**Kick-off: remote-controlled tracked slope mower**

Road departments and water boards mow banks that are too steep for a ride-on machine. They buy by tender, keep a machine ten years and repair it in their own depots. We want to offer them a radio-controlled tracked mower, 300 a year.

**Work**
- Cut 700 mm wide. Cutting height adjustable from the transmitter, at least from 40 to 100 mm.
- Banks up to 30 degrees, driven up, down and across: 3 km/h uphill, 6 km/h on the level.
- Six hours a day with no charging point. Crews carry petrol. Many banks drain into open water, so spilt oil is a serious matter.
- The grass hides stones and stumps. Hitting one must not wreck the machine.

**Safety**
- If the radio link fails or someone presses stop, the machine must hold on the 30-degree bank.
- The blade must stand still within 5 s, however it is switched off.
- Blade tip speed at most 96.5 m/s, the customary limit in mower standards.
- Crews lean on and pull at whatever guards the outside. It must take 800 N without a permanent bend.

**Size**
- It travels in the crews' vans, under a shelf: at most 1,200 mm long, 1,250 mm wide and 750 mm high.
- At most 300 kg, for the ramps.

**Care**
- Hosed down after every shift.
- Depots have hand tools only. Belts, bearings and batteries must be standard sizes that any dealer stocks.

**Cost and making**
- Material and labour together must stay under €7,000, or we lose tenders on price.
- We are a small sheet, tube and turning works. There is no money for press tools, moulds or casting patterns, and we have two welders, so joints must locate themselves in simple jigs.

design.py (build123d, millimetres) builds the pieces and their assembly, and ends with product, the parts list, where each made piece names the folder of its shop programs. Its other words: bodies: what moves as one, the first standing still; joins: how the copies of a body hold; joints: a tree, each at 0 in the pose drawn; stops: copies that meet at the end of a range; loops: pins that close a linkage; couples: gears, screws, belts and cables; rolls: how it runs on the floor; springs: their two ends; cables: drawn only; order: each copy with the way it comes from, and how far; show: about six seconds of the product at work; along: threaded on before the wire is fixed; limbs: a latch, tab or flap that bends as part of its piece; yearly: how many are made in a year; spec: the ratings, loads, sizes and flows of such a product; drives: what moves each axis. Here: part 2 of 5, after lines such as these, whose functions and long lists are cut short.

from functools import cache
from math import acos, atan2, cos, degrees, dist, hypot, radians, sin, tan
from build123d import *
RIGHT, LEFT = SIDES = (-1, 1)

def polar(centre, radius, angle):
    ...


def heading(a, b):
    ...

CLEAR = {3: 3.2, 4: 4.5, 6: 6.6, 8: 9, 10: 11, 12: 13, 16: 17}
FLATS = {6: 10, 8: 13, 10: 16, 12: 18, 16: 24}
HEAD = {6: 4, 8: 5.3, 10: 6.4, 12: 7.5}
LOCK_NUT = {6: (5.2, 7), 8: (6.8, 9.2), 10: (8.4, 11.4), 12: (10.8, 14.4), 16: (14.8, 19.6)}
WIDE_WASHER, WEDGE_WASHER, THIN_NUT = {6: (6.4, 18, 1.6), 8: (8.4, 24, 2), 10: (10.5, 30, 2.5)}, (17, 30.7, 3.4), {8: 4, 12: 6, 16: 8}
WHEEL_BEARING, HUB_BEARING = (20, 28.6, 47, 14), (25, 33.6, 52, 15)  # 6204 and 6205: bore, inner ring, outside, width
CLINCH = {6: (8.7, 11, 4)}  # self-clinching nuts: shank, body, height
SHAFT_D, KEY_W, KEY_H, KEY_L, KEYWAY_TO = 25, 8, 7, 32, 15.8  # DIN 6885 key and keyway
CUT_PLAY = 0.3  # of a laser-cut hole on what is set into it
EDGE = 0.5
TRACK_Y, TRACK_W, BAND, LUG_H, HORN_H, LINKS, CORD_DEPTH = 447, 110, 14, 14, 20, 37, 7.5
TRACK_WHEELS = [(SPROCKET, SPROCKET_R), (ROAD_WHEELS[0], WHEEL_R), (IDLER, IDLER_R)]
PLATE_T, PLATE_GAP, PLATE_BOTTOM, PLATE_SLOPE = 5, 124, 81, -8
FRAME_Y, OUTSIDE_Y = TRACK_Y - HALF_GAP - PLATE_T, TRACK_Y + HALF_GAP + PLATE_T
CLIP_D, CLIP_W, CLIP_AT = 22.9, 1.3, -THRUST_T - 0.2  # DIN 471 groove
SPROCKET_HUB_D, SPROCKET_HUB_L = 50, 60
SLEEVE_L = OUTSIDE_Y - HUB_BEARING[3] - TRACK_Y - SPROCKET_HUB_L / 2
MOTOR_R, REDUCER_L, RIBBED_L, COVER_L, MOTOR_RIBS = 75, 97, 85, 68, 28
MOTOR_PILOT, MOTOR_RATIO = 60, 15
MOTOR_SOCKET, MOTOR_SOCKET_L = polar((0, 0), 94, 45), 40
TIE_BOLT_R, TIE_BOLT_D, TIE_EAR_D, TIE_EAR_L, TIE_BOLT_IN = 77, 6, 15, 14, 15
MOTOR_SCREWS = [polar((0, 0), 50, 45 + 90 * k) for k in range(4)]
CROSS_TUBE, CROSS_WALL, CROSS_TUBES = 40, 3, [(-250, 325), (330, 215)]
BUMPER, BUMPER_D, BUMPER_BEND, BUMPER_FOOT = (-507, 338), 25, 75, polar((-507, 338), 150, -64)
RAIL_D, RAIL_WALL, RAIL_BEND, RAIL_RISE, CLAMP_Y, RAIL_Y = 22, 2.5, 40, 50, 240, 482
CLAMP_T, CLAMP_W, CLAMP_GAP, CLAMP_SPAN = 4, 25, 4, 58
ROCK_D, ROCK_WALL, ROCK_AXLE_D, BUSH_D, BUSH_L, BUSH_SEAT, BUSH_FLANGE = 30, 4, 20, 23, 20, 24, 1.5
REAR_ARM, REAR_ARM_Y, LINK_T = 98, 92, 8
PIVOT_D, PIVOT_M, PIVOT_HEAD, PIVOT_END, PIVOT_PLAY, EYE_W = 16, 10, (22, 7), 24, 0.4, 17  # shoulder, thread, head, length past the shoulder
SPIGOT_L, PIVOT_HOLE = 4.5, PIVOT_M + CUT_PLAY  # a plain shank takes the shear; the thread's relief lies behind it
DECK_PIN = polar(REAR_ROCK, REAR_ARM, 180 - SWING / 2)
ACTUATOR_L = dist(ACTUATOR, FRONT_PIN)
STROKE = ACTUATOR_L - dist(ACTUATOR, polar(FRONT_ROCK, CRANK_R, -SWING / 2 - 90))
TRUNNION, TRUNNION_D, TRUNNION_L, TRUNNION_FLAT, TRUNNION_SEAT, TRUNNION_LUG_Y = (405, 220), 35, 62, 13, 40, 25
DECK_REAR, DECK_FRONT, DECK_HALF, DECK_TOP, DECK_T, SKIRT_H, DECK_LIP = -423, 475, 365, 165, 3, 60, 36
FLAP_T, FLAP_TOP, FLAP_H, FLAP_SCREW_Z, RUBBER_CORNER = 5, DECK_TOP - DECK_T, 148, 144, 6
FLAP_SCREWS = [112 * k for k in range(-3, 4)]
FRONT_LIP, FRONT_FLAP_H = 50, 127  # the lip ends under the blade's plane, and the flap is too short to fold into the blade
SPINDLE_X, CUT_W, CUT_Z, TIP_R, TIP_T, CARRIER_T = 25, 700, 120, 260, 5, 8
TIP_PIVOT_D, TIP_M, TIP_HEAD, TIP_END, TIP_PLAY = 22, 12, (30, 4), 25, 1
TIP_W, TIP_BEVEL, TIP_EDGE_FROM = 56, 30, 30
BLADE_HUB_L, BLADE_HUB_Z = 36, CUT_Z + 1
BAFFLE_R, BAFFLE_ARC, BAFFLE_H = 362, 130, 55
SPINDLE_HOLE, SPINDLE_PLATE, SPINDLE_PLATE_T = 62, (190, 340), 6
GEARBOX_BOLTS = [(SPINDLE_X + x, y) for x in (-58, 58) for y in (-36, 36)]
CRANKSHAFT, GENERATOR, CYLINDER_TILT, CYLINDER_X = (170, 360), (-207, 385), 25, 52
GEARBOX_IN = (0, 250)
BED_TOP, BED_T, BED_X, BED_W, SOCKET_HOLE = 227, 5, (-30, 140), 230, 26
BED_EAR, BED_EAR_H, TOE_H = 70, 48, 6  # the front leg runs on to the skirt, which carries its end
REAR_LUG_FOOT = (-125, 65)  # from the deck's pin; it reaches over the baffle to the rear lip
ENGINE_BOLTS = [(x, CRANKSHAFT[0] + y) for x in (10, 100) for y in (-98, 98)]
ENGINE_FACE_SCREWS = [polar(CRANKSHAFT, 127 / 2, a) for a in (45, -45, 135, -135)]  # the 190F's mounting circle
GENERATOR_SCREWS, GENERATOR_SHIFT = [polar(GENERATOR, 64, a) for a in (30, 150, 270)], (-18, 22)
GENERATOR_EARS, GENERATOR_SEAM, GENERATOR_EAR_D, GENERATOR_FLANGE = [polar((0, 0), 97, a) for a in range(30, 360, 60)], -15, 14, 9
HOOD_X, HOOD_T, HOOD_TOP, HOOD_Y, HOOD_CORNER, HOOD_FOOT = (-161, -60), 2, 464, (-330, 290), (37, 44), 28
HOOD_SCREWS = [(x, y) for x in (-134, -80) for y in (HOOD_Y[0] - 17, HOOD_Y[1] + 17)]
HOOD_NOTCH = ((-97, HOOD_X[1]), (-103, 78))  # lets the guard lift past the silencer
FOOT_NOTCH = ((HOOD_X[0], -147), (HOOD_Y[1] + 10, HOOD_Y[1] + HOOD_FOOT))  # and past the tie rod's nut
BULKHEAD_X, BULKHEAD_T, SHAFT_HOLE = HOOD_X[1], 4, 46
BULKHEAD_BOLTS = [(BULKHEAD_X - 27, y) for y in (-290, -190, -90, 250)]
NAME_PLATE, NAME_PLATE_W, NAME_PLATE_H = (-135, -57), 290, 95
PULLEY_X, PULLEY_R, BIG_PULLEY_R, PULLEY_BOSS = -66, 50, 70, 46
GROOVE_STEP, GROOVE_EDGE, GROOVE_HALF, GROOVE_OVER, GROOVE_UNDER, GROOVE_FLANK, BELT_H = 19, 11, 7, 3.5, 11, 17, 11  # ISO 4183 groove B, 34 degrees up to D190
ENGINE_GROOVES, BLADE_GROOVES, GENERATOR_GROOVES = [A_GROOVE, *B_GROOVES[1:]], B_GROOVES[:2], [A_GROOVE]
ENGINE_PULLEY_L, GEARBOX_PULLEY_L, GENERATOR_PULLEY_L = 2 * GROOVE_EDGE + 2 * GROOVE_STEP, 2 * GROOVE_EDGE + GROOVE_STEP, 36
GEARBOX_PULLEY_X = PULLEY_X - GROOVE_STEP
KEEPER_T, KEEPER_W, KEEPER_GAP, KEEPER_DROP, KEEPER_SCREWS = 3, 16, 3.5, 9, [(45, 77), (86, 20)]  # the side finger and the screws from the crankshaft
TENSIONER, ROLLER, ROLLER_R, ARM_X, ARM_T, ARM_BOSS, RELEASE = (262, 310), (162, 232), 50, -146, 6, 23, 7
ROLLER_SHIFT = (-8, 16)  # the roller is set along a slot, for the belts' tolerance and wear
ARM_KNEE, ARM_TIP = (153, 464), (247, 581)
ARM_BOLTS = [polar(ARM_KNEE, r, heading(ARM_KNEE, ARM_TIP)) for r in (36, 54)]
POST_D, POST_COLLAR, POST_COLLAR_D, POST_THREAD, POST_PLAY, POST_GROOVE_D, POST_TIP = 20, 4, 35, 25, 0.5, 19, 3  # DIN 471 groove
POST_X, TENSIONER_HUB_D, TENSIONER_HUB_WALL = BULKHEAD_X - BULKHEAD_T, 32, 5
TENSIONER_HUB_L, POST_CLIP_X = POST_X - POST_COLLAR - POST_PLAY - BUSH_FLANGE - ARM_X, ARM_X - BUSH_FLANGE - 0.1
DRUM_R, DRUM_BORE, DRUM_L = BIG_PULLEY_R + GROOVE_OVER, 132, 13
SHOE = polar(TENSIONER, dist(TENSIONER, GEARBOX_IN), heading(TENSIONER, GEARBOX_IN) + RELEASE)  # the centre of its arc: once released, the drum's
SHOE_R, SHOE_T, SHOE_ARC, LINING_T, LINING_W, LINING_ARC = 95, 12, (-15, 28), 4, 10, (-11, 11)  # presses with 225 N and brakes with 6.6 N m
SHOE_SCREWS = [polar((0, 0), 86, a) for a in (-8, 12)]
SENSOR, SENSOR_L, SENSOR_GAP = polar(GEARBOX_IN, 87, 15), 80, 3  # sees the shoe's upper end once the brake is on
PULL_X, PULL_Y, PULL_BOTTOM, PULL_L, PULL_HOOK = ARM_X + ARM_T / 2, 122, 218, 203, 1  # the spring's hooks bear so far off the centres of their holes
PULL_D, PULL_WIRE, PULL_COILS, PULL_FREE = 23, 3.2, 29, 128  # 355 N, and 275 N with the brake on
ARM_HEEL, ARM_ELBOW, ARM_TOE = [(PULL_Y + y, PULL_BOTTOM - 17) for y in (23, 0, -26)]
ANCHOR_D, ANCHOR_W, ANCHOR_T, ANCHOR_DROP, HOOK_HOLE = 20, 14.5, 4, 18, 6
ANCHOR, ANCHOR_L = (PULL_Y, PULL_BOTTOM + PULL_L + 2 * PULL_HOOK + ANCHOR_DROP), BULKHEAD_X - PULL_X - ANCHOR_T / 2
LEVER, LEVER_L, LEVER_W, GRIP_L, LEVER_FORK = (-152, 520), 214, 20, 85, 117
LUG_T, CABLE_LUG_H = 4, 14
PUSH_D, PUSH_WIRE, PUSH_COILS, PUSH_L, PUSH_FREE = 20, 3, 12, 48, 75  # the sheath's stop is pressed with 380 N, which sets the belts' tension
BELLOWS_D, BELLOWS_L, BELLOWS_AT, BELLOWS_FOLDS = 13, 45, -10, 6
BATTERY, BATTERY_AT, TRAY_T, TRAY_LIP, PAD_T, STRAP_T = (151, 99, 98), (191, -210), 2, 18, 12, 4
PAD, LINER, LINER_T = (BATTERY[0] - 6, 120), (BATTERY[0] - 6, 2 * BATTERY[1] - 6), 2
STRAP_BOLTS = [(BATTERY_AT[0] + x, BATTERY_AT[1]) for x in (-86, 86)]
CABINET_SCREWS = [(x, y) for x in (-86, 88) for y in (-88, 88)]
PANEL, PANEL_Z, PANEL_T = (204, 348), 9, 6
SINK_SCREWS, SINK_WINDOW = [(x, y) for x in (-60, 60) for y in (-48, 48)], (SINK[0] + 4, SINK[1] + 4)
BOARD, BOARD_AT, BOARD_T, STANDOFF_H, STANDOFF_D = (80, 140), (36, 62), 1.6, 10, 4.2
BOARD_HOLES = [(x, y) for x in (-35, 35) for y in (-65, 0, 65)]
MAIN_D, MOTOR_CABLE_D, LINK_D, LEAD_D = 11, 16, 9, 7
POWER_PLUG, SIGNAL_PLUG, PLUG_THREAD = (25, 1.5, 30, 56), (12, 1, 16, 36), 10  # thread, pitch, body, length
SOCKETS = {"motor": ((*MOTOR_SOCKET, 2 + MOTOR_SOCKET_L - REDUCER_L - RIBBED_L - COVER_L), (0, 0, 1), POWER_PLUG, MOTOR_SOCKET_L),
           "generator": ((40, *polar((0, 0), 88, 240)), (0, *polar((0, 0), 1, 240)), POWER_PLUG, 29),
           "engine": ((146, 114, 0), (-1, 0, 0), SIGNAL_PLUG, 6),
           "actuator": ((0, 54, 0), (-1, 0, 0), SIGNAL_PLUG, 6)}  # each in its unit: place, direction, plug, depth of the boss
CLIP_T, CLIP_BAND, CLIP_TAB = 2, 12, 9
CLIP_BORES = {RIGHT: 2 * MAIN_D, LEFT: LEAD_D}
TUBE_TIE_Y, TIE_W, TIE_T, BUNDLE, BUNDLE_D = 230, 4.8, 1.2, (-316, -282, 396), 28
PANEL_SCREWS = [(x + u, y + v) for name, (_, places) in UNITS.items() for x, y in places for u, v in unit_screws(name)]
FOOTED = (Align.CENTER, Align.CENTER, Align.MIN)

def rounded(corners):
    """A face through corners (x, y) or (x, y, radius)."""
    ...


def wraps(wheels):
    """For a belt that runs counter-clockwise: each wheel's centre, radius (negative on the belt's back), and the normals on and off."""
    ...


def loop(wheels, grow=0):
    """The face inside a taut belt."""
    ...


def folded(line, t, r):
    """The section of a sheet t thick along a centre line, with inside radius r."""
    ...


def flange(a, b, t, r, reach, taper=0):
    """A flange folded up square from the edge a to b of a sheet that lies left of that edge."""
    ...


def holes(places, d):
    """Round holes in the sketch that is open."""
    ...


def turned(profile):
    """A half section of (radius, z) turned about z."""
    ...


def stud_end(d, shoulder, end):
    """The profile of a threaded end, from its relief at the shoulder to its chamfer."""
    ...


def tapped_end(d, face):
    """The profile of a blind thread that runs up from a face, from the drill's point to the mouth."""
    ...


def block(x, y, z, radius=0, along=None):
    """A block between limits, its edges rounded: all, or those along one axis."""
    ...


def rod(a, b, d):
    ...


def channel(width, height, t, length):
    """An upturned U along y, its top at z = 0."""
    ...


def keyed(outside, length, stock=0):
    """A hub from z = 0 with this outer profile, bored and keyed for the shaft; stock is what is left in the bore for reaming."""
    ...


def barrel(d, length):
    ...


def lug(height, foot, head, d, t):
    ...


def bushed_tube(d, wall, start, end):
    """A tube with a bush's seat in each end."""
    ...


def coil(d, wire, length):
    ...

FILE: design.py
def make_spindle_plate():  # keeps the gearbox from rocking on the deck at the blade's speed
    with BuildPart() as part:
        with BuildSketch():
            with Locations((SPINDLE_X, 0)):
                RectangleRounded(*SPINDLE_PLATE, 40)
            holes([(SPINDLE_X, 0)], SPINDLE_HOLE)
            holes(GEARBOX_BOLTS, CLEAR[10])
            holes([p for p in ENGINE_BOLTS if p[1] < SPINDLE_PLATE[1] / 2], SOCKET_HOLE)
        extrude(amount=SPINDLE_PLATE_T)
    return part.part


def make_baffle():
    with BuildPart() as part:
        with BuildSketch(Plane.XZ), Locations((BAFFLE_R, 0)):
            Rectangle(DECK_T, BAFFLE_H, align=Align.MIN)
        revolve(axis=Axis.Z, revolution_arc=BAFFLE_ARC)
    return part.part


def make_rear_lug():
    pin, (back, front) = (0, DECK_PIN[1] - DECK_TOP), REAR_LUG_FOOT
    with BuildPart() as part:
        with BuildSketch():
            add(loop([((back + TOE_H, 0), TOE_H), ((front - TOE_H, 0), TOE_H), (pin, 17)]))
            split(bisect_by=Plane.ZX)
            holes([pin], PIVOT_HOLE)
        extrude(amount=LINK_T)
    return part.part


def make_trunnion_lug():
    return lug(TRUNNION[1] - DECK_TOP, 60, 26, TRUNNION_D + CUT_PLAY, LINK_T)


def make_engine_bed():
    width, foot, end = BED_X[1] - BED_X[0], DECK_TOP - BED_TOP, BED_W / 2
    with BuildPart() as part:
        add(channel(width, -foot, BED_T, BED_W))
        with BuildSketch(Plane.YZ.offset(width / 2)):
            add(rounded([(end, foot), (end + BED_EAR, foot), (end + BED_EAR, foot + TOE_H), (end, foot + BED_EAR_H)]))
        extrude(amount=-BED_T)
        with Locations([(x - sum(BED_X) / 2, y - CRANKSHAFT[0]) for x, y in ENGINE_BOLTS]):
            Hole(CLEAR[10] / 2)
    return part.part


def flap(height):
    with BuildPart() as part:
        with BuildSketch():
            with Locations((0, FLAP_TOP - height / 2)):
                RectangleRounded(2 * DECK_HALF, height, RUBBER_CORNER)
            holes([(y, FLAP_SCREW_Z) for y in FLAP_SCREWS], CLEAR[6])
        extrude(amount=FLAP_T)
    return part.part


def make_flap():
    return flap(FLAP_H)


def make_front_flap():
    return flap(FRONT_FLAP_H)


def make_blade_hub():
    return keyed(barrel(SPROCKET_HUB_D, BLADE_HUB_L), BLADE_HUB_L)


def make_blade_carrier():
    ends = [(s * TIP_R, 0) for s in SIDES]
    with BuildPart() as part:
        with BuildSketch():
            add([loop([((0, 0), 45), (end, 26)]) for end in ends])
            holes([(0, 0)], SPROCKET_HUB_D + CUT_PLAY)
            holes(ends, TIP_M + CUT_PLAY)
        extrude(amount=CARRIER_T)
    return part.part


TIP_L = round((CUT_W ** 2 - TIP_W ** 2) ** 0.5 / 2 - TIP_R)


def make_blade_tip():
    run = TIP_T / tan(radians(TIP_BEVEL))
    with BuildPart() as part:
        with BuildSketch():
            add(rounded([(-26, -TIP_W / 2, 22), (TIP_L, -TIP_W / 2), (TIP_L, TIP_W / 2), (-26, TIP_W / 2, 22)]))
            holes([(0, 0)], TIP_PIVOT_D + CUT_PLAY)
        extrude(amount=TIP_T)
        with BuildSketch(Plane.YZ.offset(TIP_EDGE_FROM)):
            add([rounded([(s * TIP_W / 2, 0), (s * TIP_W / 2, TIP_T), (s * (TIP_W / 2 - run), TIP_T)]) for s in SIDES])
        extrude(amount=TIP_L, mode=Mode.SUBTRACT)
    return part.part


# Belt drive
def hood_outline(inset, bottom):
    (y0, y1), (across, down) = HOOD_Y, HOOD_CORNER
    top, lean = HOOD_TOP - inset, inset * 0.4
    return [(y0 + inset, bottom), (y0 + inset, HOOD_TOP - down - lean), (y0 + across + lean, top), (y1 - across - lean, top),
        (y1 - inset, HOOD_TOP - down - lean), (y1 - inset, bottom)]


KEEPER_NUTS = [(CRANKSHAFT[0] + y, CRANKSHAFT[1] + z) for y, z in KEEPER_SCREWS]


def make_bulkhead():
    bend, shift = 2 * BULKHEAD_T, GENERATOR_SHIFT[1] - GENERATOR_SHIFT[0]
    outline = hood_outline(HOOD_T, DECK_TOP + bend)
    outline[2:4] = [(y, z - bend - 1) for y, z in outline[2:4]]
    with BuildPart() as part:
        with BuildSketch():
            add(rounded(outline))
            holes([CRANKSHAFT], SHAFT_HOLE)
            holes([GEARBOX_IN], 64)
            holes([TENSIONER, SENSOR], 12 + CUT_PLAY)
            holes([ANCHOR], CLEAR[10])
            holes(KEEPER_NUTS, CLINCH[6][0])
            holes(ENGINE_FACE_SCREWS, CLEAR[8])
            for (y, z), d in [(GENERATOR, SHAFT_HOLE - 6)] + [(p, CLEAR[8]) for p in GENERATOR_SCREWS]:  # slots, to fit and tighten the generator's belt
                with Locations((y + sum(GENERATOR_SHIFT) / 2, z)):
                    SlotCenterToCenter(shift, d, mode=Mode.SUBTRACT)
        extrude(amount=-BULKHEAD_T)
        for a, b, reach in ((outline[0], outline[-1], 36), (outline[3], outline[2], 40)):  # the foot, and the lip that closes the guard's notch
            add(flange(polar(a, 4, heading(a, b)), polar(b, 4, heading(b, a)), BULKHEAD_T, BULKHEAD_T, reach).mirror(Plane.XY))
        add([rod((y, DECK_TOP, x - BULKHEAD_X - BULKHEAD_T), (y, DECK_TOP + BULKHEAD_T, x - BULKHEAD_X - BULKHEAD_T), CLEAR[8]) for x, y in BULKHEAD_BOLTS],
            mode=Mode.SUBTRACT)
    return part.part


def make_pivot_doubler():  # stiffens the bulkhead from the tensioner's post to the engine
    with BuildPart() as part:
        with BuildSketch():
            add(loop([(ENGINE_FACE_SCREWS[1], 13), ((BULKHEAD_BOLTS[-1][1], ROLLER[1]), 14), (TENSIONER, 20)]))
            holes([TENSIONER], 12 + CUT_PLAY)
            holes(ENGINE_FACE_SCREWS[1:2], CLEAR[8])
        extrude(amount=BULKHEAD_T)
    return part.part


def make_belt_keeper():  # goes on from the side, after the belts; its fingers make them stand off the engine's pulley when slack
    half, edge = KEEPER_W / 2, PULLEY_R + GROOVE_OVER + KEEPER_GAP + 2 * KEEPER_T
    near, far = KEEPER_DROP, KEEPER_DROP + KEEPER_W
    inner, top, side = edge + 4, KEEPER_SCREWS[0][1] + 9, KEEPER_SCREWS[1][0] + 9
    with BuildPart() as part:
        with BuildSketch():
            add(rounded([(-half, -edge), (half, -edge), (half, -inner, 1), (inner - 14, -inner, 5), (inner, 14 - inner, 5), (inner, near, 1), (edge, near), (edge, far),
                         (side, far, 6), (side, -50, 10), (60, -top, 10), (-half, -top, 6)]))
            holes([(y, -z) for y, z in KEEPER_SCREWS], CLEAR[6])
        extrude(amount=KEEPER_T)
        add([flange(a, b, KEEPER_T, KEEPER_T, ENGINE_PULLEY_L) for a, b in (((half, -edge), (-half, -edge)), ((edge, far), (edge, near)))])
    return part.part


def make_belt_guard():
    foot = DECK_TOP + HOOD_T / 2
    with BuildPart() as part:
        with BuildSketch(Plane.YZ.offset(HOOD_X[0])):
            add(folded([(HOOD_Y[0] - HOOD_FOOT, foot), *hood_outline(HOOD_T / 2, foot), (HOOD_Y[1] + HOOD_FOOT, foot)], HOOD_T, HOOD_T))
        extrude(amount=HOOD_X[1] - HOOD_X[0])
        add([rod((x, y, DECK_TOP), (x, y, DECK_TOP + HOOD_T), CLEAR[6]) for x, y in HOOD_SCREWS], mode=Mode.SUBTRACT)
        add(block((ARM_X - 3, ARM_X + ARM_T + 3), (ARM_KNEE[0] - 36, ARM_KNEE[0] + 47), (HOOD_TOP - 5, HOOD_TOP + 1), 3, Axis.Z),
            mode=Mode.SUBTRACT)  # the tensioner's slot
        add(block(*HOOD_NOTCH, (HOOD_TOP - HOOD_T, HOOD_TOP)), mode=Mode.SUBTRACT)
        add(block(*FOOT_NOTCH, (DECK_TOP, DECK_TOP + HOOD_T)), mode=Mode.SUBTRACT)
    return part.part


def make_guard_wall():
    outline = hood_outline(HOOD_T + 0.1, DECK_TOP + 3)
    with BuildPart() as part:
        with BuildSketch():
            add(rounded([corner + (3,) for corner in outline]))
        extrude(amount=HOOD_T)
    return part.part


def make_name_plate():
    top = polar((0, NAME_PLATE_H), 30, 50)
    with BuildPart() as part:
        with BuildSketch(Plane.XZ):
            add(folded([(0, 0), (0, NAME_PLATE_H), top], HOOD_T, HOOD_T))
        extrude(amount=NAME_PLATE_W / 2, both=True)
        fillet(part.edges().filter_by(lambda e: abs(e.length - HOOD_T) < 0.01 and e.center().Z > top[1] - HOOD_T), 20)
    return part.part


def make_cable_lug():
    return lug(CABLE_LUG_H, 30, WIDE_WASHER[8][1] / 2, 8 + CUT_PLAY, LUG_T)


def groove_half(half, height):
    """Half the groove's width at this height over its datum line."""
    return half + height * tan(radians(GROOVE_FLANK))


def pulley_rim(r, grooves):
    top, width = r + GROOVE_OVER, 2 * GROOVE_EDGE + (len(grooves) - 1) * GROOVE_STEP
    vees = [(r + h, middle + s * groove_half(half, h)) for middle, half, under in grooves for s in SIDES for h in (GROOVE_OVER, -under)[::-s]]
    return [(top - EDGE, 0), (top, EDGE), *vees, (top, width - EDGE), (top - EDGE, width)]


def make_engine_pulley():
    return keyed(pulley_rim(PULLEY_R, ENGINE_GROOVES), ENGINE_PULLEY_L)


def make_gearbox_pulley():  # its rim runs on as the brake's drum
    end = GEARBOX_PULLEY_L + DRUM_L
    drum = [(DRUM_R, end - EDGE), (DRUM_R - EDGE, end), (DRUM_BORE / 2, end), (DRUM_BORE / 2, GEARBOX_PULLEY_L)]
    return keyed(pulley_rim(BIG_PULLEY_R, BLADE_GROOVES)[:-2] + drum, GEARBOX_PULLEY_L)


def make_generator_pulley():
    return keyed(pulley_rim(PULLEY_R, GENERATOR_GROOVES) + [(PULLEY_BOSS / 2, 2 * GROOVE_EDGE), *barrel(PULLEY_BOSS, GENERATOR_PULLEY_L)[2:]], GENERATOR_PULLEY_L)


def make_tensioner_post():
    r, groove = POST_D / 2, POST_CLIP_X - POST_X
    end = groove - CLIP_W - POST_TIP
    with BuildPart() as part:
        add(turned([(0, end), (r - EDGE, end), (r, end + EDGE), (r, groove - CLIP_W), (POST_GROOVE_D / 2, groove - CLIP_W), (POST_GROOVE_D / 2, groove), (r, groove),
                    (r, -POST_COLLAR), (POST_COLLAR_D / 2, -POST_COLLAR), (POST_COLLAR_D / 2, 0), *stud_end(12, 0, POST_THREAD), (0, POST_THREAD)]))
    return part.part


def make_spring_post():
    bore = turned([(0, -ANCHOR_L / 2)] + tapped_end(10, -ANCHOR_L / 2))
    with BuildPart() as part:
        Cylinder(ANCHOR_D / 2, ANCHOR_L)
        add([bore, bore.mirror(Plane.XY)], mode=Mode.SUBTRACT)
    return part.part


def make_spring_eye():
    top, hook = (0, 0), (0, -ANCHOR_DROP)
    with BuildPart() as part:
        with BuildSketch():
            add(loop([(top, ANCHOR_D / 2), (hook, ANCHOR_W / 2)]))
            holes([top], CLEAR[10])
            holes([hook], HOOK_HOLE)
        extrude(amount=ANCHOR_T)
    return part.part


def make_tensioner_hub():
    return bushed_tube(TENSIONER_HUB_D, TENSIONER_HUB_WALL, 0, TENSIONER_HUB_L)


ARM_SHOE_SCREWS = [(SHOE[0] + y, SHOE[1] + z) for y, z in SHOE_SCREWS]


def make_tensioner_arm():
    slot = [(ROLLER[0] + y, ROLLER[1]) for y in ROLLER_SHIFT]
    with BuildPart() as part:
        with BuildSketch():
            add([loop([(TENSIONER, ARM_BOSS), (slot[0], 17), (slot[1], 17)]), loop([(slot[1], 17), (slot[0], 17), (ARM_HEEL, 10)]), loop([(ARM_HEEL, 10), (ARM_TOE, 10)]),
                loop([(ARM_TOE, 10), (ARM_SHOE_SCREWS[1], 9.5)]), loop([(ARM_ELBOW, 8), ((PULL_Y, PULL_BOTTOM), ANCHOR_W / 2)])])
            add([loop([(TENSIONER, ARM_BOSS), (ARM_KNEE, 9)]), loop([(ARM_KNEE, 9), (ARM_BOLTS[1], 8.5)])])
            holes([TENSIONER], TENSIONER_HUB_D + CUT_PLAY)
            with Locations((ROLLER[0] + sum(ROLLER_SHIFT) / 2, ROLLER[1])):
                SlotCenterToCenter(dist(*slot), CLEAR[12], mode=Mode.SUBTRACT)
            holes([(PULL_Y, PULL_BOTTOM)], HOOK_HOLE)
            holes(ARM_BOLTS + ARM_SHOE_SCREWS, CLEAR[6])
        extrude(amount=ARM_T)
    return part.part


def sector(inner, outer, arc):
    """A part of a ring about the origin, between two angles."""
    with BuildSketch(mode=Mode.PRIVATE) as sketch:
        Circle(outer)
        Circle(inner, mode=Mode.SUBTRACT)
        add(rounded([(0, 0), *(polar((0, 0), 2 * outer, a) for a in arc)]), mode=Mode.INTERSECT)
    return sketch.sketch.face()


def make_brake_shoe():
    with BuildPart() as part:
        with BuildSketch() as sketch:
            add(sector(DRUM_R + LINING_T, SHOE_R, SHOE_ARC))
            fillet(sketch.vertices(), 2)
            holes(SHOE_SCREWS, 6)
        extrude(amount=SHOE_T)
    return part.part


def make_tensioner_lever():
    with BuildPart() as part:
        with BuildSketch():
            add(loop([(ARM_BOLTS[0], 8.5), (ARM_TIP, 7.5)]))
            holes([*ARM_BOLTS, ARM_TIP], CLEAR[6])
        extrude(amount=ARM_T)
    return part.part


def make_tensioner_spring():
    return coil(PULL_D, PULL_WIRE, PULL_L)


def make_cable_spring():
    return coil(PUSH_D, PUSH_WIRE, PUSH_L)


# Battery holder and cabinet
def make_battery_tray():
    x, y = BATTERY[0] / 2 - TRAY_T + 0.3, BATTERY[1] - TRAY_T + 0.3
    corners = [(-x, -y), (x, -y), (x, y), (-x, y)]
    with BuildPart() as part:
        with BuildSketch():
            add(rounded(corners))
            SlotCenterToCenter(dist(*STRAP_BOLTS), 22)
            holes([(u - BATTERY_AT[0], 0) for u, _ in STRAP_BOLTS], CLEAR[8])
        extrude(amount=TRAY_T)
        for s in SIDES:
            for a, b in (((x - 6, y), (6 - x, y)), ((x, 6 - y), (x, -16)), ((x, 16), (x, y - 6))):
                add(flange((s * a[0], s * a[1]), (s * b[0], s * b[1]), TRAY_T, TRAY_T, TRAY_LIP - 2 * TRAY_T))
    return part.part


def make_battery_pad():
    with BuildPart() as part:
        with BuildSketch():
            RectangleRounded(*PAD, RUBBER_CORNER)
        extrude(amount=PAD_T - LINER_T)
    return part.part


def make_tray_liner():  # insulates the upper tray from the poles under it
    with BuildPart() as part:
        with BuildSketch():
            RectangleRounded(*LINER, RUBBER_CORNER)
        extrude(amount=LINER_T)
    return part.part


def make_battery_strap():
    with BuildPart() as part:
        with BuildSketch():
            RectangleRounded(dist(*STRAP_BOLTS) + 22, 66, 10)
            holes([(x - BATTERY_AT[0], 0) for x, _ in STRAP_BOLTS], CLEAR[8])
        extrude(amount=STRAP_T)
    return part.part


STANDOFFS = [(BOARD_AT[0] + x, BOARD_AT[1] + y) for x, y in BOARD_HOLES]


def make_mounting_plate():  # carries the controllers' heat to the sink
    with BuildPart() as part:
        with BuildSketch():
            RectangleRounded(*PANEL, 8)
            holes(CABINET_SCREWS, CLEAR[6])
            holes(PANEL_SCREWS + SINK_SCREWS, 4)
            holes(STANDOFFS, STANDOFF_D)
        extrude(amount=PANEL_T)
    return part.part


def make_control_board():
    with BuildPart() as part:
        with BuildSketch():
            Rectangle(*BOARD)
            holes(BOARD_HOLES, CLEAR[3])
        extrude(amount=BOARD_T)
    return part.part


# Bought: fasteners and bearings
def hexagon(flats, height):
    corner = flats / 2 / cos(radians(30))
    drop = (corner - flats / 2) * 0.8
    with BuildPart(mode=Mode.PRIVATE) as part:
        with BuildSketch():
            RegularPolygon(corner, 6)
        extrude(amount=height)
        add(turned([(0, 0), (flats / 2 - 0.1, 0), (corner + 0.1, drop), (corner + 0.1, height - drop), (flats / 2 - 0.1, height), (0, height)]), mode=Mode.INTERSECT)
    return part.part


def shank(d, length):
    return turned([(0, 0), (d / 2, 0), (d / 2, 0.6 - length), (d / 2 - 0.6, -length), (0, -length)])


@cache
def bolt(d, length):
    with BuildPart() as part:
        add([hexagon(FLATS[d], HEAD[d]), shank(d, length)])
    return part.part


@cache
def pan_screw(d, length):
    r, h = {3: (2.8, 2.4), 4: (4, 3.1)}[d]
    with BuildPart() as part:
        add([turned([(0, 0), (r, 0), (r, 0.45 * h), (0.6 * r, h), (0, h)]), shank(d, length)])
        with Locations((0, 0, h)):
            Box(d, 0.8, h, mode=Mode.SUBTRACT)
            Box(0.8, d, h, mode=Mode.SUBTRACT)
    return part.part


@cache
def lock_nut(d):
    (body, top), r = LOCK_NUT[d], FLATS[d] / 2
    with BuildPart() as part:
        add([hexagon(FLATS[d], body), turned([(0, body), (0.94 * r, body), (0.8 * r, top), (0, top)])])
        Hole(d / 2)
    return part.part


def thin_nut(d):
    with BuildPart() as part:
        add(hexagon(FLATS[d], THIN_NUT[d]))
        Hole(d / 2)
    return part.part


def flange_nut():
    """DIN 6923, M10."""
    return single(hexagon(15, 10), turned([(0, 0), (10.9, 0), (10.9, 1.5), (7.4, 3), (0, 3)]), less=[rod((0, 0, 0), (0, 0, 10), 10)])


def weld_nut():
    """DIN 928, M10."""
    return single(block((-8.5, 8.5), (-8.5, 8.5), (0, 8), 1, Axis.Z), less=[rod((0, 0, 0), (0, 0, 8), 10)])


def circlip(bore, d):
    return single(ring(bore, d, 1.2), less=[block((0, d), (-2, 2), (0, 2))])


def flanged_bush():
    return single(ring(ROCK_AXLE_D + 0.08, BUSH_D + 0.05, BUSH_L), ring(ROCK_AXLE_D + 0.08, ROCK_D, BUSH_FLANGE))


def clinch_nut(d):
    neck, body, height = CLINCH[d]
    return single(turned([(d / 2, -0.9), (neck / 2, -0.9), (neck / 2, 0), (body / 2, 0), (body / 2, height), (d / 2, height)]))


@cache
def ring(bore, d, height):
    with BuildPart() as part:
        Cylinder(d / 2, height, align=FOOTED)
        Hole(bore / 2)
    return part.part


def inner_ring(bearing):
    return ring(bearing[0], bearing[1], bearing[3])


def outer_ring(bearing):
    return ring(bearing[1] + 0.1, bearing[2], bearing[3])


def single(*solids, less=()):
    with BuildPart() as part:
        add(list(solids))
        if less:
            add(list(less), mode=Mode.SUBTRACT)
    return part.part


def key_shape(z):
    return block((SHAFT_D / 2 - 4, SHAFT_D / 2 - 4 + KEY_H), (-KEY_W / 2, KEY_W / 2), (z - KEY_L / 2, z + KEY_L / 2), KEY_W / 2 - 0.1, Axis.X)


def shaft_end(body, hub, key_at=None):
    """A shaft of (radius, z) below z = 0 with a keyed end for a hub this long, tapped M10."""
    return single(turned([(0, body[0][1]), *body, (SHAFT_D / 2, 0), (SHAFT_D / 2, hub - 1.5), (SHAFT_D / 2 - EDGE, hub - 1), (0, hub - 1)]),
                  less=[key_shape(key_at or hub / 2), rod((0, 0, hub), (0, 0, hub - 27), 10)])


def make_eye_bolt():
    eye = rod((0, -EYE_W / 2, 0), (0, EYE_W / 2, 0), 32)
    return single(eye, shank(16, 180), less=[rod((0, -EYE_W, 0), (0, EYE_W, 0), PIVOT_D + 0.1)])


def make_clamp_half():
    r, lift = BUMPER_D / 2, CLAMP_GAP / 2
    across = (-CLAMP_W / 2, CLAMP_W / 2)
    hoop = rod((0, across[0], 0), (0, across[1], 0), BUMPER_D + 2 * CLAMP_T) & block((-30, 30), across, (lift, 30))
    return single(hoop, block((-CLAMP_SPAN / 2 - 10, CLAMP_SPAN / 2 + 10), across, (lift, lift + CLAMP_T), 4, Axis.Z),
                  less=[rod((0, -CLAMP_W, 0), (0, CLAMP_W, 0), 2 * r), *(rod((s * CLAMP_SPAN / 2, 0, 0), (s * CLAMP_SPAN / 2, 0, 10), CLEAR[8]) for s in SIDES)])


def cable_adjuster(tip, top):
    """A hollow M8 screw whose head holds the sheath."""
    return single(shank(8, top - tip).moved(Pos(0, 0, top)), Pos(0, 0, top) * hexagon(10, 10), less=[rod((0, 0, tip - 1), (0, 0, top + 11), 5.4)])


def make_cable_bellows():
    """Its neck is drawn free, 0.4 under the adjuster's thread."""
    step = (BELLOWS_L - 9) / BELLOWS_FOLDS
    folds = [corner for k in range(BELLOWS_FOLDS) for corner in ((5, 6 + k * step), (BELLOWS_D / 2, 6 + (k + 0.5) * step))]
    return single(turned([(3.8, 0), (5, 0), *folds, (4, BELLOWS_L - 3), (4, BELLOWS_L), (2.7, BELLOWS_L), (2.7, 6), (3.8, 6)]))


def make_brake_lining():
    with BuildPart() as part:
        with BuildSketch():
            add(sector(DRUM_R, DRUM_R + LINING_T, LINING_ARC))
        extrude(amount=LINING_W)
    return part.part


def tube_plug(d, wall=RAIL_WALL):
    """Its ribs are drawn free, 1 over the bore that it closes."""
    bore = d / 2 - wall
    ribs = [corner for z in (-11, -7, -3.5) for corner in ((bore - 0.5, z), (bore + 0.5, z + 1.5), (bore - 0.5, z + 2))]
    return single(turned([(0, -11), *ribs, (bore - 0.5, 0), (d / 2, 0), (d / 2 - 1, 3), (0, 3)]))


def make_grip():
    return single(turned([(0, 0), (14, 0), (14, 4), (12, 7), (13.5, GRIP_L / 2), (12.5, GRIP_L - 4), (9, GRIP_L), (0, GRIP_L)]),
                  less=[block((0.4 - LINK_T / 2, LINK_T / 2 - 0.4), (0.4 - LEVER_W / 2, LEVER_W / 2 - 0.4), (0, GRIP_L - 3))])  # its bore is drawn free


# Bought: tracks and belts
def track_places(shift):
    """Where the links lie on the track's inner face, with the outward normal, from the top of the sprocket on."""
    arcs, legs = wraps(TRACK_WHEELS), []
    for (c, r, on, off), (c2, r2, _, _) in zip(arcs, arcs[1:] + arcs[:1]):
        legs.append((radians(off - on) * (r + CORD_DEPTH), c, r, on, off, 0))
        run = dist(polar(c, r, off), polar(c2, r2, off))
        legs.append((run, c, r, off, off, run))
    pitch, places = sum(leg[0] for leg in legs) / LINKS, []
    for k in range(LINKS):
        s = (k + shift) * pitch
        for length, c, r, on, off, run in legs:
            if s < length:
                normal = on + (off - on) * s / length
                places.append(Plane((*polar(polar(c, r, normal), run * s / length, normal + 90), 0), x_dir=(*polar((0, 0), 1, normal + 90), 0),
                    z_dir=(*polar((0, 0), 1, normal), 0)))
                break
            s -= length
    return places


def make_track():
    """Hooked lugs outside, staggered left and right; guide horns inside; a window for the sprocket at each link."""
    edge = TRACK_W / 2
    hook = [(-20, 9), (12, 9), (22, 20), (22, edge), (7, edge), (7, 31), (2, 26), (-8, 26), (-10, 44), (-23, 44), (-23, 14)]
    lug = extrude(Plane.XY.offset(BAND - 3) * rounded(hook), LUG_H + 3, taper=9, mode=Mode.PRIVATE).solid()
    horns = [extrude(Plane.XZ.offset(-s * 16 - 5) * rounded([(-13, 3), (-7, -HORN_H), (7, -HORN_H), (13, 3)]), 10, dir=(0, -1, 0), mode=Mode.PRIVATE) for s in SIDES]
    with BuildPart() as part:
        with BuildSketch():
            add(loop(TRACK_WHEELS, BAND))
            add(loop(TRACK_WHEELS), mode=Mode.SUBTRACT)
        extrude(amount=edge, both=True)
        add([place * block((-17, 17), (-8.5, 8.5), (-4, BAND + 1)) for place in track_places(0)], mode=Mode.SUBTRACT)
        add([place * half for half, shift in ((lug, 0.25), (lug.mirror(Plane.XZ), 0.75)) for place in track_places(shift)]
            + [place * horn for horn in horns for place in track_places(0.5)])
        split(bisect_by=Plane.XZ, keep=Keep.BOTTOM)  # the lugs flatten on the floor
    return part.part


def v_belt(wheels, half, height):
    path = loop(wheels).outer_wire()
    centre, r, on, _ = wraps(wheels)[0]
    section = rounded([(h, s * groove_half(half, h)) for s in SIDES for h in (GROOVE_OVER, GROOVE_OVER - height)[::s]])
    with BuildPart() as part:
        sweep(Plane((*polar(centre, r, on), 0), x_dir=(*polar((0, 0), 1, on), 0), z_dir=(*polar((0, 0), 1, on + 90), 0)) * section, path)
    return part.part


BLADE_BELT = [(GEARBOX_IN, BIG_PULLEY_R), (ROLLER, ROLLER_R), (CRANKSHAFT, PULLEY_R)]
GENERATOR_BELT = [(GENERATOR, PULLEY_R), (CRANKSHAFT, PULLEY_R)]


# Bought: plugs, clips and ties
def socket_at(name):
    return at(*SOCKETS[name][:2])

def socket_boss(name):
    _, _, (d, _, body, _), depth = SOCKETS[name]
    return socket_at(name) * turned([(0, -depth), (body / 2, -depth), (body / 2, 0), (d / 2, 0), (d / 2, PLUG_THREAD), (0, PLUG_THREAD)])


def cable_plug(d, _, body, length):
    nut, r = PLUG_THREAD + 6, body / 2
    return single(turned([(d / 2, 0), (r, 0), (r, nut), (r - 2, nut), (r - 2, length - 8), (r - 4, length), (0, length), (0, PLUG_THREAD + 1), (d / 2, PLUG_THREAD + 1)]))


def clip_eye(s):
    """Where the cables lie in a clip, from its screw."""
    r = CLIP_BORES[s] / 2 + CLIP_T
    return (0, CLIP_TAB + r, r)


def cable_clip(s):
    (_, y, r), half = clip_eye(s), CLIP_BAND / 2
    return single(rod((-half, y, r + 0.1), (half, y, r + 0.1), 2 * r), block((-half, half), (-half - 1, y), (0, CLIP_T)),
                  less=[rod((-CLIP_BAND, y, r + 0.1), (CLIP_BAND, y, r + 0.1), CLIP_BORES[s]), rod((0, 0, 0), (0, 0, CLIP_T), CLEAR[6])])


def cable_tie(things):
    """A band round circles (centre, radius), with its lock on the first."""
    (x, y), r = things[0]
    with BuildPart() as part:
        with BuildSketch():
            add(loop(things, TIE_T))
            with Locations((x + r + 2, y)):
                Rectangle(4, 6)
            add(loop(things), mode=Mode.SUBTRACT)
        extrude(amount=TIE_W / 2, both=True)
    return part.part


def make_tube_tie():
    corner = CROSS_TUBE / 2 - 2 * CROSS_WALL
    return cable_tie([(((CROSS_TUBE + LEAD_D) / 2, 0), LEAD_D / 2), *(((u * corner, v * corner), 2 * CROSS_WALL) for u, v in ((1, 1), (-1, 1), (-1, -1), (1, -1)))])


def make_bundle_tie():
    r = BUNDLE_D / 2
    return single(ring(BUNDLE_D, BUNDLE_D + 2 * TIE_T, TIE_W), block((r + 0.5, r + 4), (-3, 3), (0, TIE_W)), block((r + 4, r + 20), (-TIE_T / 2, TIE_T / 2), (0, TIE_W)))


# Bought: the gearmotor, along z with its flange on z = 0
RIBS_AT, COVER_AT = -REDUCER_L, -REDUCER_L - RIBBED_L
MOTOR_END = COVER_AT - COVER_L
MOTOR_SHOULDER = TRACK_Y - SPROCKET_HUB_L / 2 - FRAME_Y
MOTOR_SHAFT_L = SPROCKET_HUB_L + SLEEVE_L + HUB_BEARING[3]
TIE_BOLTS = [polar((0, 0), TIE_BOLT_R, 90 * k) for k in range(4)]


def make_reducer_case():
    shell = turned([(17.55, PLATE_T), (MOTOR_PILOT / 2 - EDGE, PLATE_T), (MOTOR_PILOT / 2, PLATE_T - EDGE), (MOTOR_PILOT / 2, 0), (72, 0), (72, -12), (66, -16),
        (66, -50), (73, -52), (73, -62),
                    (68, -64), (68, -84), (MOTOR_R, -86), (MOTOR_R, RIBS_AT), (20, RIBS_AT), (20, RIBS_AT + 12), (55, RIBS_AT + 12), (55, -26), (36, -26),
                    (36, -7), (17.55, -7)])
    return single(shell, *(rod((x, y, RIBS_AT), (x, y, -52), 20) for x, y in TIE_BOLTS),
                  less=[rod((x, y, 0), (x, y, -20), 8) for x, y in MOTOR_SCREWS] + [rod((*p, RIBS_AT), (*p, RIBS_AT + TIE_BOLT_IN + 2), TIE_BOLT_D) for p in TIE_BOLTS])


def make_reducer_output():
    low = -MOTOR_SHOULDER
    carrier = shaft_end([(50, low - 80), (50, low - 26.2), (17.5, low - 26.2), (17.5, 0)], MOTOR_SHAFT_L, SPROCKET_HUB_L / 2)
    return single(carrier, less=[rod((0, 0, low - 80), (0, 0, low - 60.5), 17.6), rod((0, 0, low - 80), (0, 0, low - 76), 30)])


def make_motor_housing():
    with BuildPart() as part:
        with BuildSketch(Plane.XY.offset(COVER_AT)):
            Circle(MOTOR_R - 8)
            with PolarLocations(MOTOR_R - 5, MOTOR_RIBS, 180 / MOTOR_RIBS):
                Rectangle(10, 5)
        extrude(amount=RIBBED_L)
        add([rod((0, 0, COVER_AT + 12), (0, 0, RIBS_AT), 124), rod((0, 0, COVER_AT), (0, 0, RIBS_AT), 40)], mode=Mode.SUBTRACT)
    return part.part


def make_motor_cover():
    shell = turned([(0, MOTOR_END), (68, MOTOR_END, 8), (71, COVER_AT - 12), (MOTOR_R - 1, COVER_AT - 10), (MOTOR_R - 1, COVER_AT), (66, COVER_AT),
        (64, MOTOR_END + 3, 5), (0, MOTOR_END + 3)])
    grille = [block((x - 4, x + 4), (y - 4, y + 4), (MOTOR_END, MOTOR_END + 3)) for x in range(-36, 37, 12) for y in range(-36, 37, 12) if hypot(x, y) < 44]
    ears, bores = ([rod((*p, COVER_AT), (*p, COVER_AT - TIE_EAR_L), d) for p in TIE_BOLTS] for d in (TIE_EAR_D, CLEAR[TIE_BOLT_D]))
    top = SOCKETS["motor"][0][2]
    neck = Rot(0, 0, heading((0, 0), MOTOR_SOCKET)) * block((67, hypot(*MOTOR_SOCKET)), (-12, 12), (top - MOTOR_SOCKET_L + 6, top))
    return single(shell, *ears, neck, socket_boss("motor"), less=grille + bores)


def make_motor_tie_bolt():
    return single(Rot(0, 0, 30) * hexagon(FLATS[TIE_BOLT_D], HEAD[TIE_BOLT_D]), shank(TIE_BOLT_D, TIE_EAR_L + RIBBED_L + TIE_BOLT_IN))


def make_motor_rotor():
    return single(turned([(0, COVER_AT - 44), (8.47, COVER_AT - 44), (8.47, COVER_AT + 12.2), (12, COVER_AT + 12.2), (12, COVER_AT + 20), (40, COVER_AT + 20),
        (40, RIBS_AT - 8), (12, RIBS_AT - 8),
                          (12, RIBS_AT - 0.2), (8.47, RIBS_AT - 0.2), (8.47, -61), (0, -61)]))


# Bought: the engine, about its crankshaft; x is the product's
CYLINDER = Plane((CYLINDER_X, 0, 0), x_dir=(1, 0, 0), z_dir=(0, -cos(radians(CYLINDER_TILT)), sin(radians(CYLINDER_TILT))))
ENGINE_BASE, ENGINE_FACE, FOOT_T, HEAD_TOP = BED_TOP - CRANKSHAFT[1], BULKHEAD_X + BULKHEAD_T, 16, 252


def crank_room():
    return [rod((-70, 0, 0), (200, 0, 0), 35.1), rod((0, 0, 0), (104, 0, 0), 130), rod((150, 0, 0), (240, 0, 0), 200)]


def make_crankcase():
    case = [block((-35, 150), (-80, 80), (ENGINE_BASE, 85), 24, Axis.X), block((-8, 118), (-112, 112), (ENGINE_BASE, ENGINE_BASE + FOOT_T), 10, Axis.Z),
            rod((-44, 0, 0), (150, 0, 0), 186), rod((ENGINE_FACE, 0, 0), (0, 0, 0), 160), rod((-20, 70, -80), (-20, 104, -55), 26)]
    barrel = [CYLINDER * block((-46, 46), (-46, 46), (60, HEAD_TOP), 18, Axis.Z)] + [CYLINDER * block((-64, 64), (-60, 60), (z, z + 3), 14, Axis.Z)
        for z in range(110, 240, 11)]
    ports = [rod((-22, -200, 93), (122, -200, 93), 36), rod((-22, -200, 80), (-22, -200, 175), 34)]
    posts = [block((x, x + 24), (-20, 70), (50, 165)) for x in (0, 110)]
    screws = [rod((ENGINE_FACE, y - CRANKSHAFT[0], z - CRANKSHAFT[1]), (ENGINE_FACE + 20, y - CRANKSHAFT[0], z - CRANKSHAFT[1]), 8) for y, z in ENGINE_FACE_SCREWS]
    feet = [rod((x, y - CRANKSHAFT[0], ENGINE_BASE), (x, y - CRANKSHAFT[0], ENGINE_BASE + FOOT_T), CLEAR[10]) for x, y in ENGINE_BOLTS]
    baffle = extrude(Plane.YZ.offset(89) * folded([(-180, 140), (-215, 151), (-215, 191)], 1.5, 3), 46, dir=(1, 0, 0), mode=Mode.PRIVATE)
    return single(*case, *barrel, *ports, *posts, baffle, less=crank_room() + screws + feet)


def make_plug_cap():
    """The spark plug's cap stands on the last fin but one, and its lead runs down to the coil in the fan shroud."""
    foot = CYLINDER.from_local_coords((41, 60, 221.5))
    top = foot + 38 * CYLINDER.y_dir
    return single(rod(foot, top, 14), Pos(top) * Solid.make_sphere(7.5), rod(top, (150, -150, 172), 7))


def make_crankshaft():
    body = [(95, 215), (95, 160), (17.5, 160), (17.5, 103.8), (60, 103.8), (60, 0.2), (17.5, 0.2), (17.5, PULLEY_X)]
    return shaft_end([(r, PULLEY_X - x) for r, x in body], ENGINE_PULLEY_L)


def make_valve_cover():
    outline = [(-30, 54, 14), (30, 54, 14), (60, -22, 20), (30, -52, 16), (-30, -52, 16), (-60, -22, 20)]
    with BuildPart() as part:
        with BuildSketch(CYLINDER.offset(HEAD_TOP)):
            add(rounded(outline))
        extrude(amount=5)
        for height, size in ((5, 0.9), (22, 0.85), (29, 0.78), (32, 0.68)):
            with BuildSketch(CYLINDER.offset(HEAD_TOP + height)):
                add(rounded([(size * x, size * y, size * r) for x, y, r in outline]))
        loft(ruled=True)
        add(CYLINDER * turned([(13, HEAD_TOP + 27), (24, HEAD_TOP + 27), (30, HEAD_TOP + 33), (11, HEAD_TOP + 33)]), mode=Mode.SUBTRACT)
        add(CYLINDER.offset(HEAD_TOP + 32) * hexagon(10, 6))
    return part.part


def make_silencer():
    x0, x1, y0, y1, z0, z1 = -93, 84, -267, -98, 175, 316
    with BuildPart() as part:
        with BuildSketch(Plane.YZ.offset(x0)):
            add(rounded([(y0, z0, 10), (y1, z0, 10), (y1 - 8, z1, 14), (y0, z1, 30)]))
        extrude(amount=x1 - x0)
        fillet(part.faces().filter_by(Axis.X).edges(), 7)
        add(extrude(Plane.XZ.offset(-y0 + 5) * rounded([(18, z0 - 5), (x1 + 5, z0 - 5), (x1 + 5, 240), (48, 232, 14)]), 70, dir=(0, 1, 0), mode=Mode.PRIVATE),
            mode=Mode.SUBTRACT)
        add(rod((-15, y0 - 1, 248), (-15, y0 + 1, 248), 64))  # pressed out round the outlet
        front = [(-63, -35, 282), (3, 52, 282), (17, 52, 269), (22, 52, 256), (-65, -38, 208), (-65, -38, 195), (-5, 10, 208), (-5, 10, 195)]
        add([block((a, b), (y0 - 2, y0 + 6), (z - 2.5, z + 2.5), 2.4, Axis.Y) for a, b, z in front], mode=Mode.SUBTRACT)
        add([block((x0 - 1, x0 + 6), (y, y + 54), (z - 2.5, z + 2.5), 2.4, Axis.X) for y in (-250, -176) for z in range(200, 293, 13)], mode=Mode.SUBTRACT)
        add([block((-45, 5), (y0 - 2, y0 + 1), (219, 271), 8, Axis.Y), block((-36, -4), (y0 - 20, y0), (226, 262), 9)])  # the outlet's deflector
        add([rod((x, y0 - 5, z), (x, y0, z), 7) for x in (-40, 0) for z in (226, 264)] + [rod((-23, y, z1), (-23, y, z1 + 3), 9) for y in (-227, -162)])
        add([rod((x0, -186, 234), (x0 - 3, -186, 234), 9)] + [rod((x1, y, z), (x1 + 3, y, z), 9) for y, z in ((-232, 296), (-246, 254))])  # the heat shield's screws
        add(rod((-20, y0 - 10, 220), (-20, y0 - 10, 245), 14), mode=Mode.SUBTRACT)
    return part.part


def make_air_cleaner():
    with BuildPart() as part:
        for z, x, y in ((200, 140, 164), (310, 128, 154)):
            with BuildSketch(Plane((173, -185, z))):
                RectangleRounded(x, y, 16)
        loft()
        fillet(part.faces().sort_by(Axis.Z)[-1].edges(), 9)
        add(extrude(Plane.XZ.offset(272) * rounded([(98, 195), (160, 195), (138, 236, 12), (98, 228)]), 45, dir=(0, 1, 0), mode=Mode.PRIVATE), mode=Mode.SUBTRACT)
        add([block((160, 240), (-262, -175), (150, 205), 10), block((186, 234), (-250, -180), (84, 165), 12), rod((190, -268, 116), (190, -240, 116), 8),
            rod((222, -272, 112), (222, -240, 112), 12)])
        add([rod((178, -190, 305), (178, -190, 314), 14), block((168, 188), (-192, -188), (312, 320), 1.5)])
    return part.part


def make_carburettor():
    return single(rod((122, -212, 104), (186, -212, 104), 38), block((130, 180), (-246, -192), (88, 122), 6),
        turned([(0, 48), (20, 48, 6), (24, 92), (0, 92)]).moved(Pos(156, -222, 0)),
                  rod((156, -222, 41), (156, -222, 50), 11), rod((140, -230, 118), (140, -230, 146), 10), rod((168, -236, 118), (168, -236, 138), 8),
                  rod((156, -258, 104), (156, -240, 104), 20))


def make_fuel_tank():
    x, y, seam, top = (-38, 256), (-88, 128), 218, 292
    with BuildPart() as part:
        for end, taper, edge in ((top, 7, 18), (165, 14, 14)):
            with BuildSketch(Plane((sum(x) / 2, sum(y) / 2, seam)), mode=Mode.PRIVATE) as rim:
                RectangleRounded(x[1] - x[0], y[1] - y[0], 42)
            shell = extrude(rim.sketch, abs(end - seam), dir=(0, 0, end - seam), taper=taper, mode=Mode.PRIVATE)
            add(shell.fillet(edge, shell.faces().sort_by(Axis.Z)[-(end > seam)].edges()))
        add(block((x[0] - 8, x[1] + 8), (y[0] - 8, y[1] + 8), (seam - 2, seam + 2), 48, Axis.Z))
        add([rod((109, 38, top - 1), (109, 38, top + 10), 52), rod((16, 80, top - 3), (16, 80, top + 2), 36)])
    return part.part


def make_fuel_cap():
    with BuildPart() as part:
        with BuildSketch(Plane((109, 38, 302))):
            Circle(33)
            with PolarLocations(32, 12):
                Circle(5)
        extrude(amount=11)
        add(turned([(0, 313), (30, 313), (24, 317), (0, 318)]).moved(Pos(109, 38, 0)))
    return part.part


def make_fan_shroud():
    scroll = extrude(Plane.YZ.offset(150) * loop([((0, 0), 128), ((-90, 100), 44), ((-140, 25), 42)]), 96, dir=(1, 0, 0), mode=Mode.PRIVATE)
    scroll = scroll.fillet(14, scroll.faces().sort_by(Axis.X)[-1].edges()) - block((140, 260), (-200, -172), (70, 220))
    recoil = Plane.YZ * turned([(0, 240), (96, 240), (94, 256), (80, 284, 10), (0, 284)])
    vents = [Rot(a, 0, 0) * block((258, 278), (78, 100), (-3, 3)) for a in range(0, 360, 15)]
    handle = [rod((264, 60, 50), (264, 100, 84), 14), rod((264, 80, 108), (264, 120, 60), 18)]
    return single(scroll, recoil, socket_boss("engine"), less=crank_room() + vents) + handle


# Bought: gearbox, generator, roller and actuator
def make_gearbox_case():
    high = GEARBOX_IN[1] - DECK_TOP
    nose = GEARBOX_PULLEY_X + 3 - SPINDLE_X
    body = [block((-72, 72), (-50, 50), (0, 12), 12, Axis.Z), rod((0, 0, -6), (0, 0, 50), 60), rod((0, 0, 10), (0, 0, 50), 84),
        block((-50, 50), (-48, 48), (42, high + 48), 14),
            rod((0, 0, high), (-66, 0, high), 80), rod((0, 0, high), (nose, 0, high), 60), rod((0, 0, high), (0, 0, high + 54), 64)]
    room = [rod((0, 0, -10), (0, 0, high), 35.1), rod((0, 0, high), (nose, 0, high), 35.1), block((-42, 42), (-40, 40), (high - 38, high + 40))]
    return single(*body, less=room + [rod((x - SPINDLE_X, y, 0), (x - SPINDLE_X, y, 12), CLEAR[10]) for x, y in GEARBOX_BOLTS])


def make_gearbox_input():
    middle = GEARBOX_PULLEY_X - SPINDLE_X
    return shaft_end([(r, middle + z) for r, z in ((21.5, 22), (33.5, 34), (30, 41.8), (17.5, 41.8))] + [(17.5, 0)], GEARBOX_PULLEY_L)


def make_blade_spindle():
    """Its mitre gear lies above the input's, so that the blade turns clockwise as seen from above."""
    middle = BLADE_HUB_Z + BLADE_HUB_L - GEARBOX_IN[1]
    return shaft_end([(r, middle + z) for r, z in ((30, -39.8), (33.5, -34), (21.5, -22), (17.5, -22), (17.5, 32), (21, 32), (21, 37.8), (17.5, 37.8))]
        + [(17.5, 0)], BLADE_HUB_L)


def make_generator_case():
    x0, rim = BULKHEAD_X + BULKHEAD_T, (-40, GENERATOR_SEAM)
    lugs = [(y - GENERATOR[0], z - GENERATOR[1]) for y, z in GENERATOR_SCREWS]
    shell = Plane.YZ * turned([(17.55, x0 + 2), (34, x0 + 2), (40, -46), (90, -43), (97, rim[0]), (97, rim[1]), (84, rim[1]), (84, -38), (17.55, -38)])
    ears, taps = ([rod((x, *p), (rim[1], *p), d) for p in GENERATOR_EARS] for x, d in ((rim[0], GENERATOR_EAR_D), (rim[1] - 16, 6)))
    return single(shell, *ears, *(rod((x0, y, z), (-38, y, z), 22) for y, z in lugs), less=taps + [rod((x0, y, z), (-39, y, z), 8) for y, z in lugs])


def make_generator_cover():
    seam, face = GENERATOR_SEAM, GENERATOR_SEAM + GENERATOR_FLANGE
    shell = Plane.YZ * turned([(0, 88), (52, 88, 8), (78, face), (94, face), (94, seam), (83.95, seam), (83.95, seam - 4), (75, seam - 4), (74, seam), (56, 46),
        (0, 46)])
    ears, bores = ([rod((seam, *p), (face, *p), d) for p in GENERATOR_EARS] for d in (GENERATOR_EAR_D, CLEAR[6]))
    fin = extrude(Plane.XZ.offset(-2) * rounded([(-7, 72), (84, 48), (90, 68, 5), (-7, 89)]), 4, dir=(0, -1, 0), mode=Mode.PRIVATE)
    return single(shell, *ears, *(Rot(a, 0, 0) * fin for a in range(0, 360, 15)), socket_boss("generator"), less=bores)


def make_generator_rotor():
    body = [(17.5, 45.8), (17.5, 40), (52, 40), (70, -18), (70, -37.8), (17.5, -37.8), (17.5, PULLEY_X)]
    return shaft_end([(r, PULLEY_X - x) for r, x in body], GENERATOR_PULLEY_L)


ROLLER_X = (GEARBOX_PULLEY_X - GEARBOX_PULLEY_L, GEARBOX_PULLEY_X)


def make_roller_stud():
    a, b = (x - ARM_X - ARM_T for x in ROLLER_X)
    return single(turned([(6, 0), (13, 0), (13, a + 4.9), (10, a + 4.9), (10, b - 4.9), (13, b - 4.9), (13, b - 1), (0, b - 1), (0, 28), (6, 28)]))


def make_roller():
    a, b = (x - ARM_X - ARM_T for x in ROLLER_X)
    return single(turned([(18, a), *((r, a + z) for r, z in pulley_rim(ROLLER_R, BLADE_GROOVES)), (18, b), (18, b - 5), (10.03, b - 5), (10.03, a + 5), (18, a + 5)]))


def actuator_eye(x, toward):
    half = EYE_W / 2
    return [rod((x, 0, -half), (x, 0, half), 28), block(sorted((x, x + toward)), (-8, 8), (-half, half))]


def make_actuator_case():
    gears = extrude(Plane.YZ.offset(20) * loop([((0, 0), 20), ((54, 0), 22.5)]), 34, dir=(1, 0, 0), mode=Mode.PRIVATE)
    motor = Plane.YZ.shift_origin((0, 54, 0)) * turned([(0, 4), (20, 4, 3), (23, 17), (23, 118), (18, 140, 5), (6, 142), (6, 148), (0, 148)])
    return single(*actuator_eye(0, 22), gears, motor, rod((50, 0, 0), (268, 0, 0), 36), socket_boss("actuator"),
        less=[rod((0, 0, -20), (0, 0, 20), PIVOT_D + 0.1), rod((ACTUATOR_L - STROKE - 200, 0, 0), (270, 0, 0), 24.1)])


def make_actuator_rod():
    return single(*actuator_eye(ACTUATOR_L, -34), rod((ACTUATOR_L - 200, 0, 0), (ACTUATOR_L - 32, 0, 0), 24),
        less=[rod((ACTUATOR_L, 0, -20), (ACTUATOR_L, 0, 20), PIVOT_D + 0.1)])
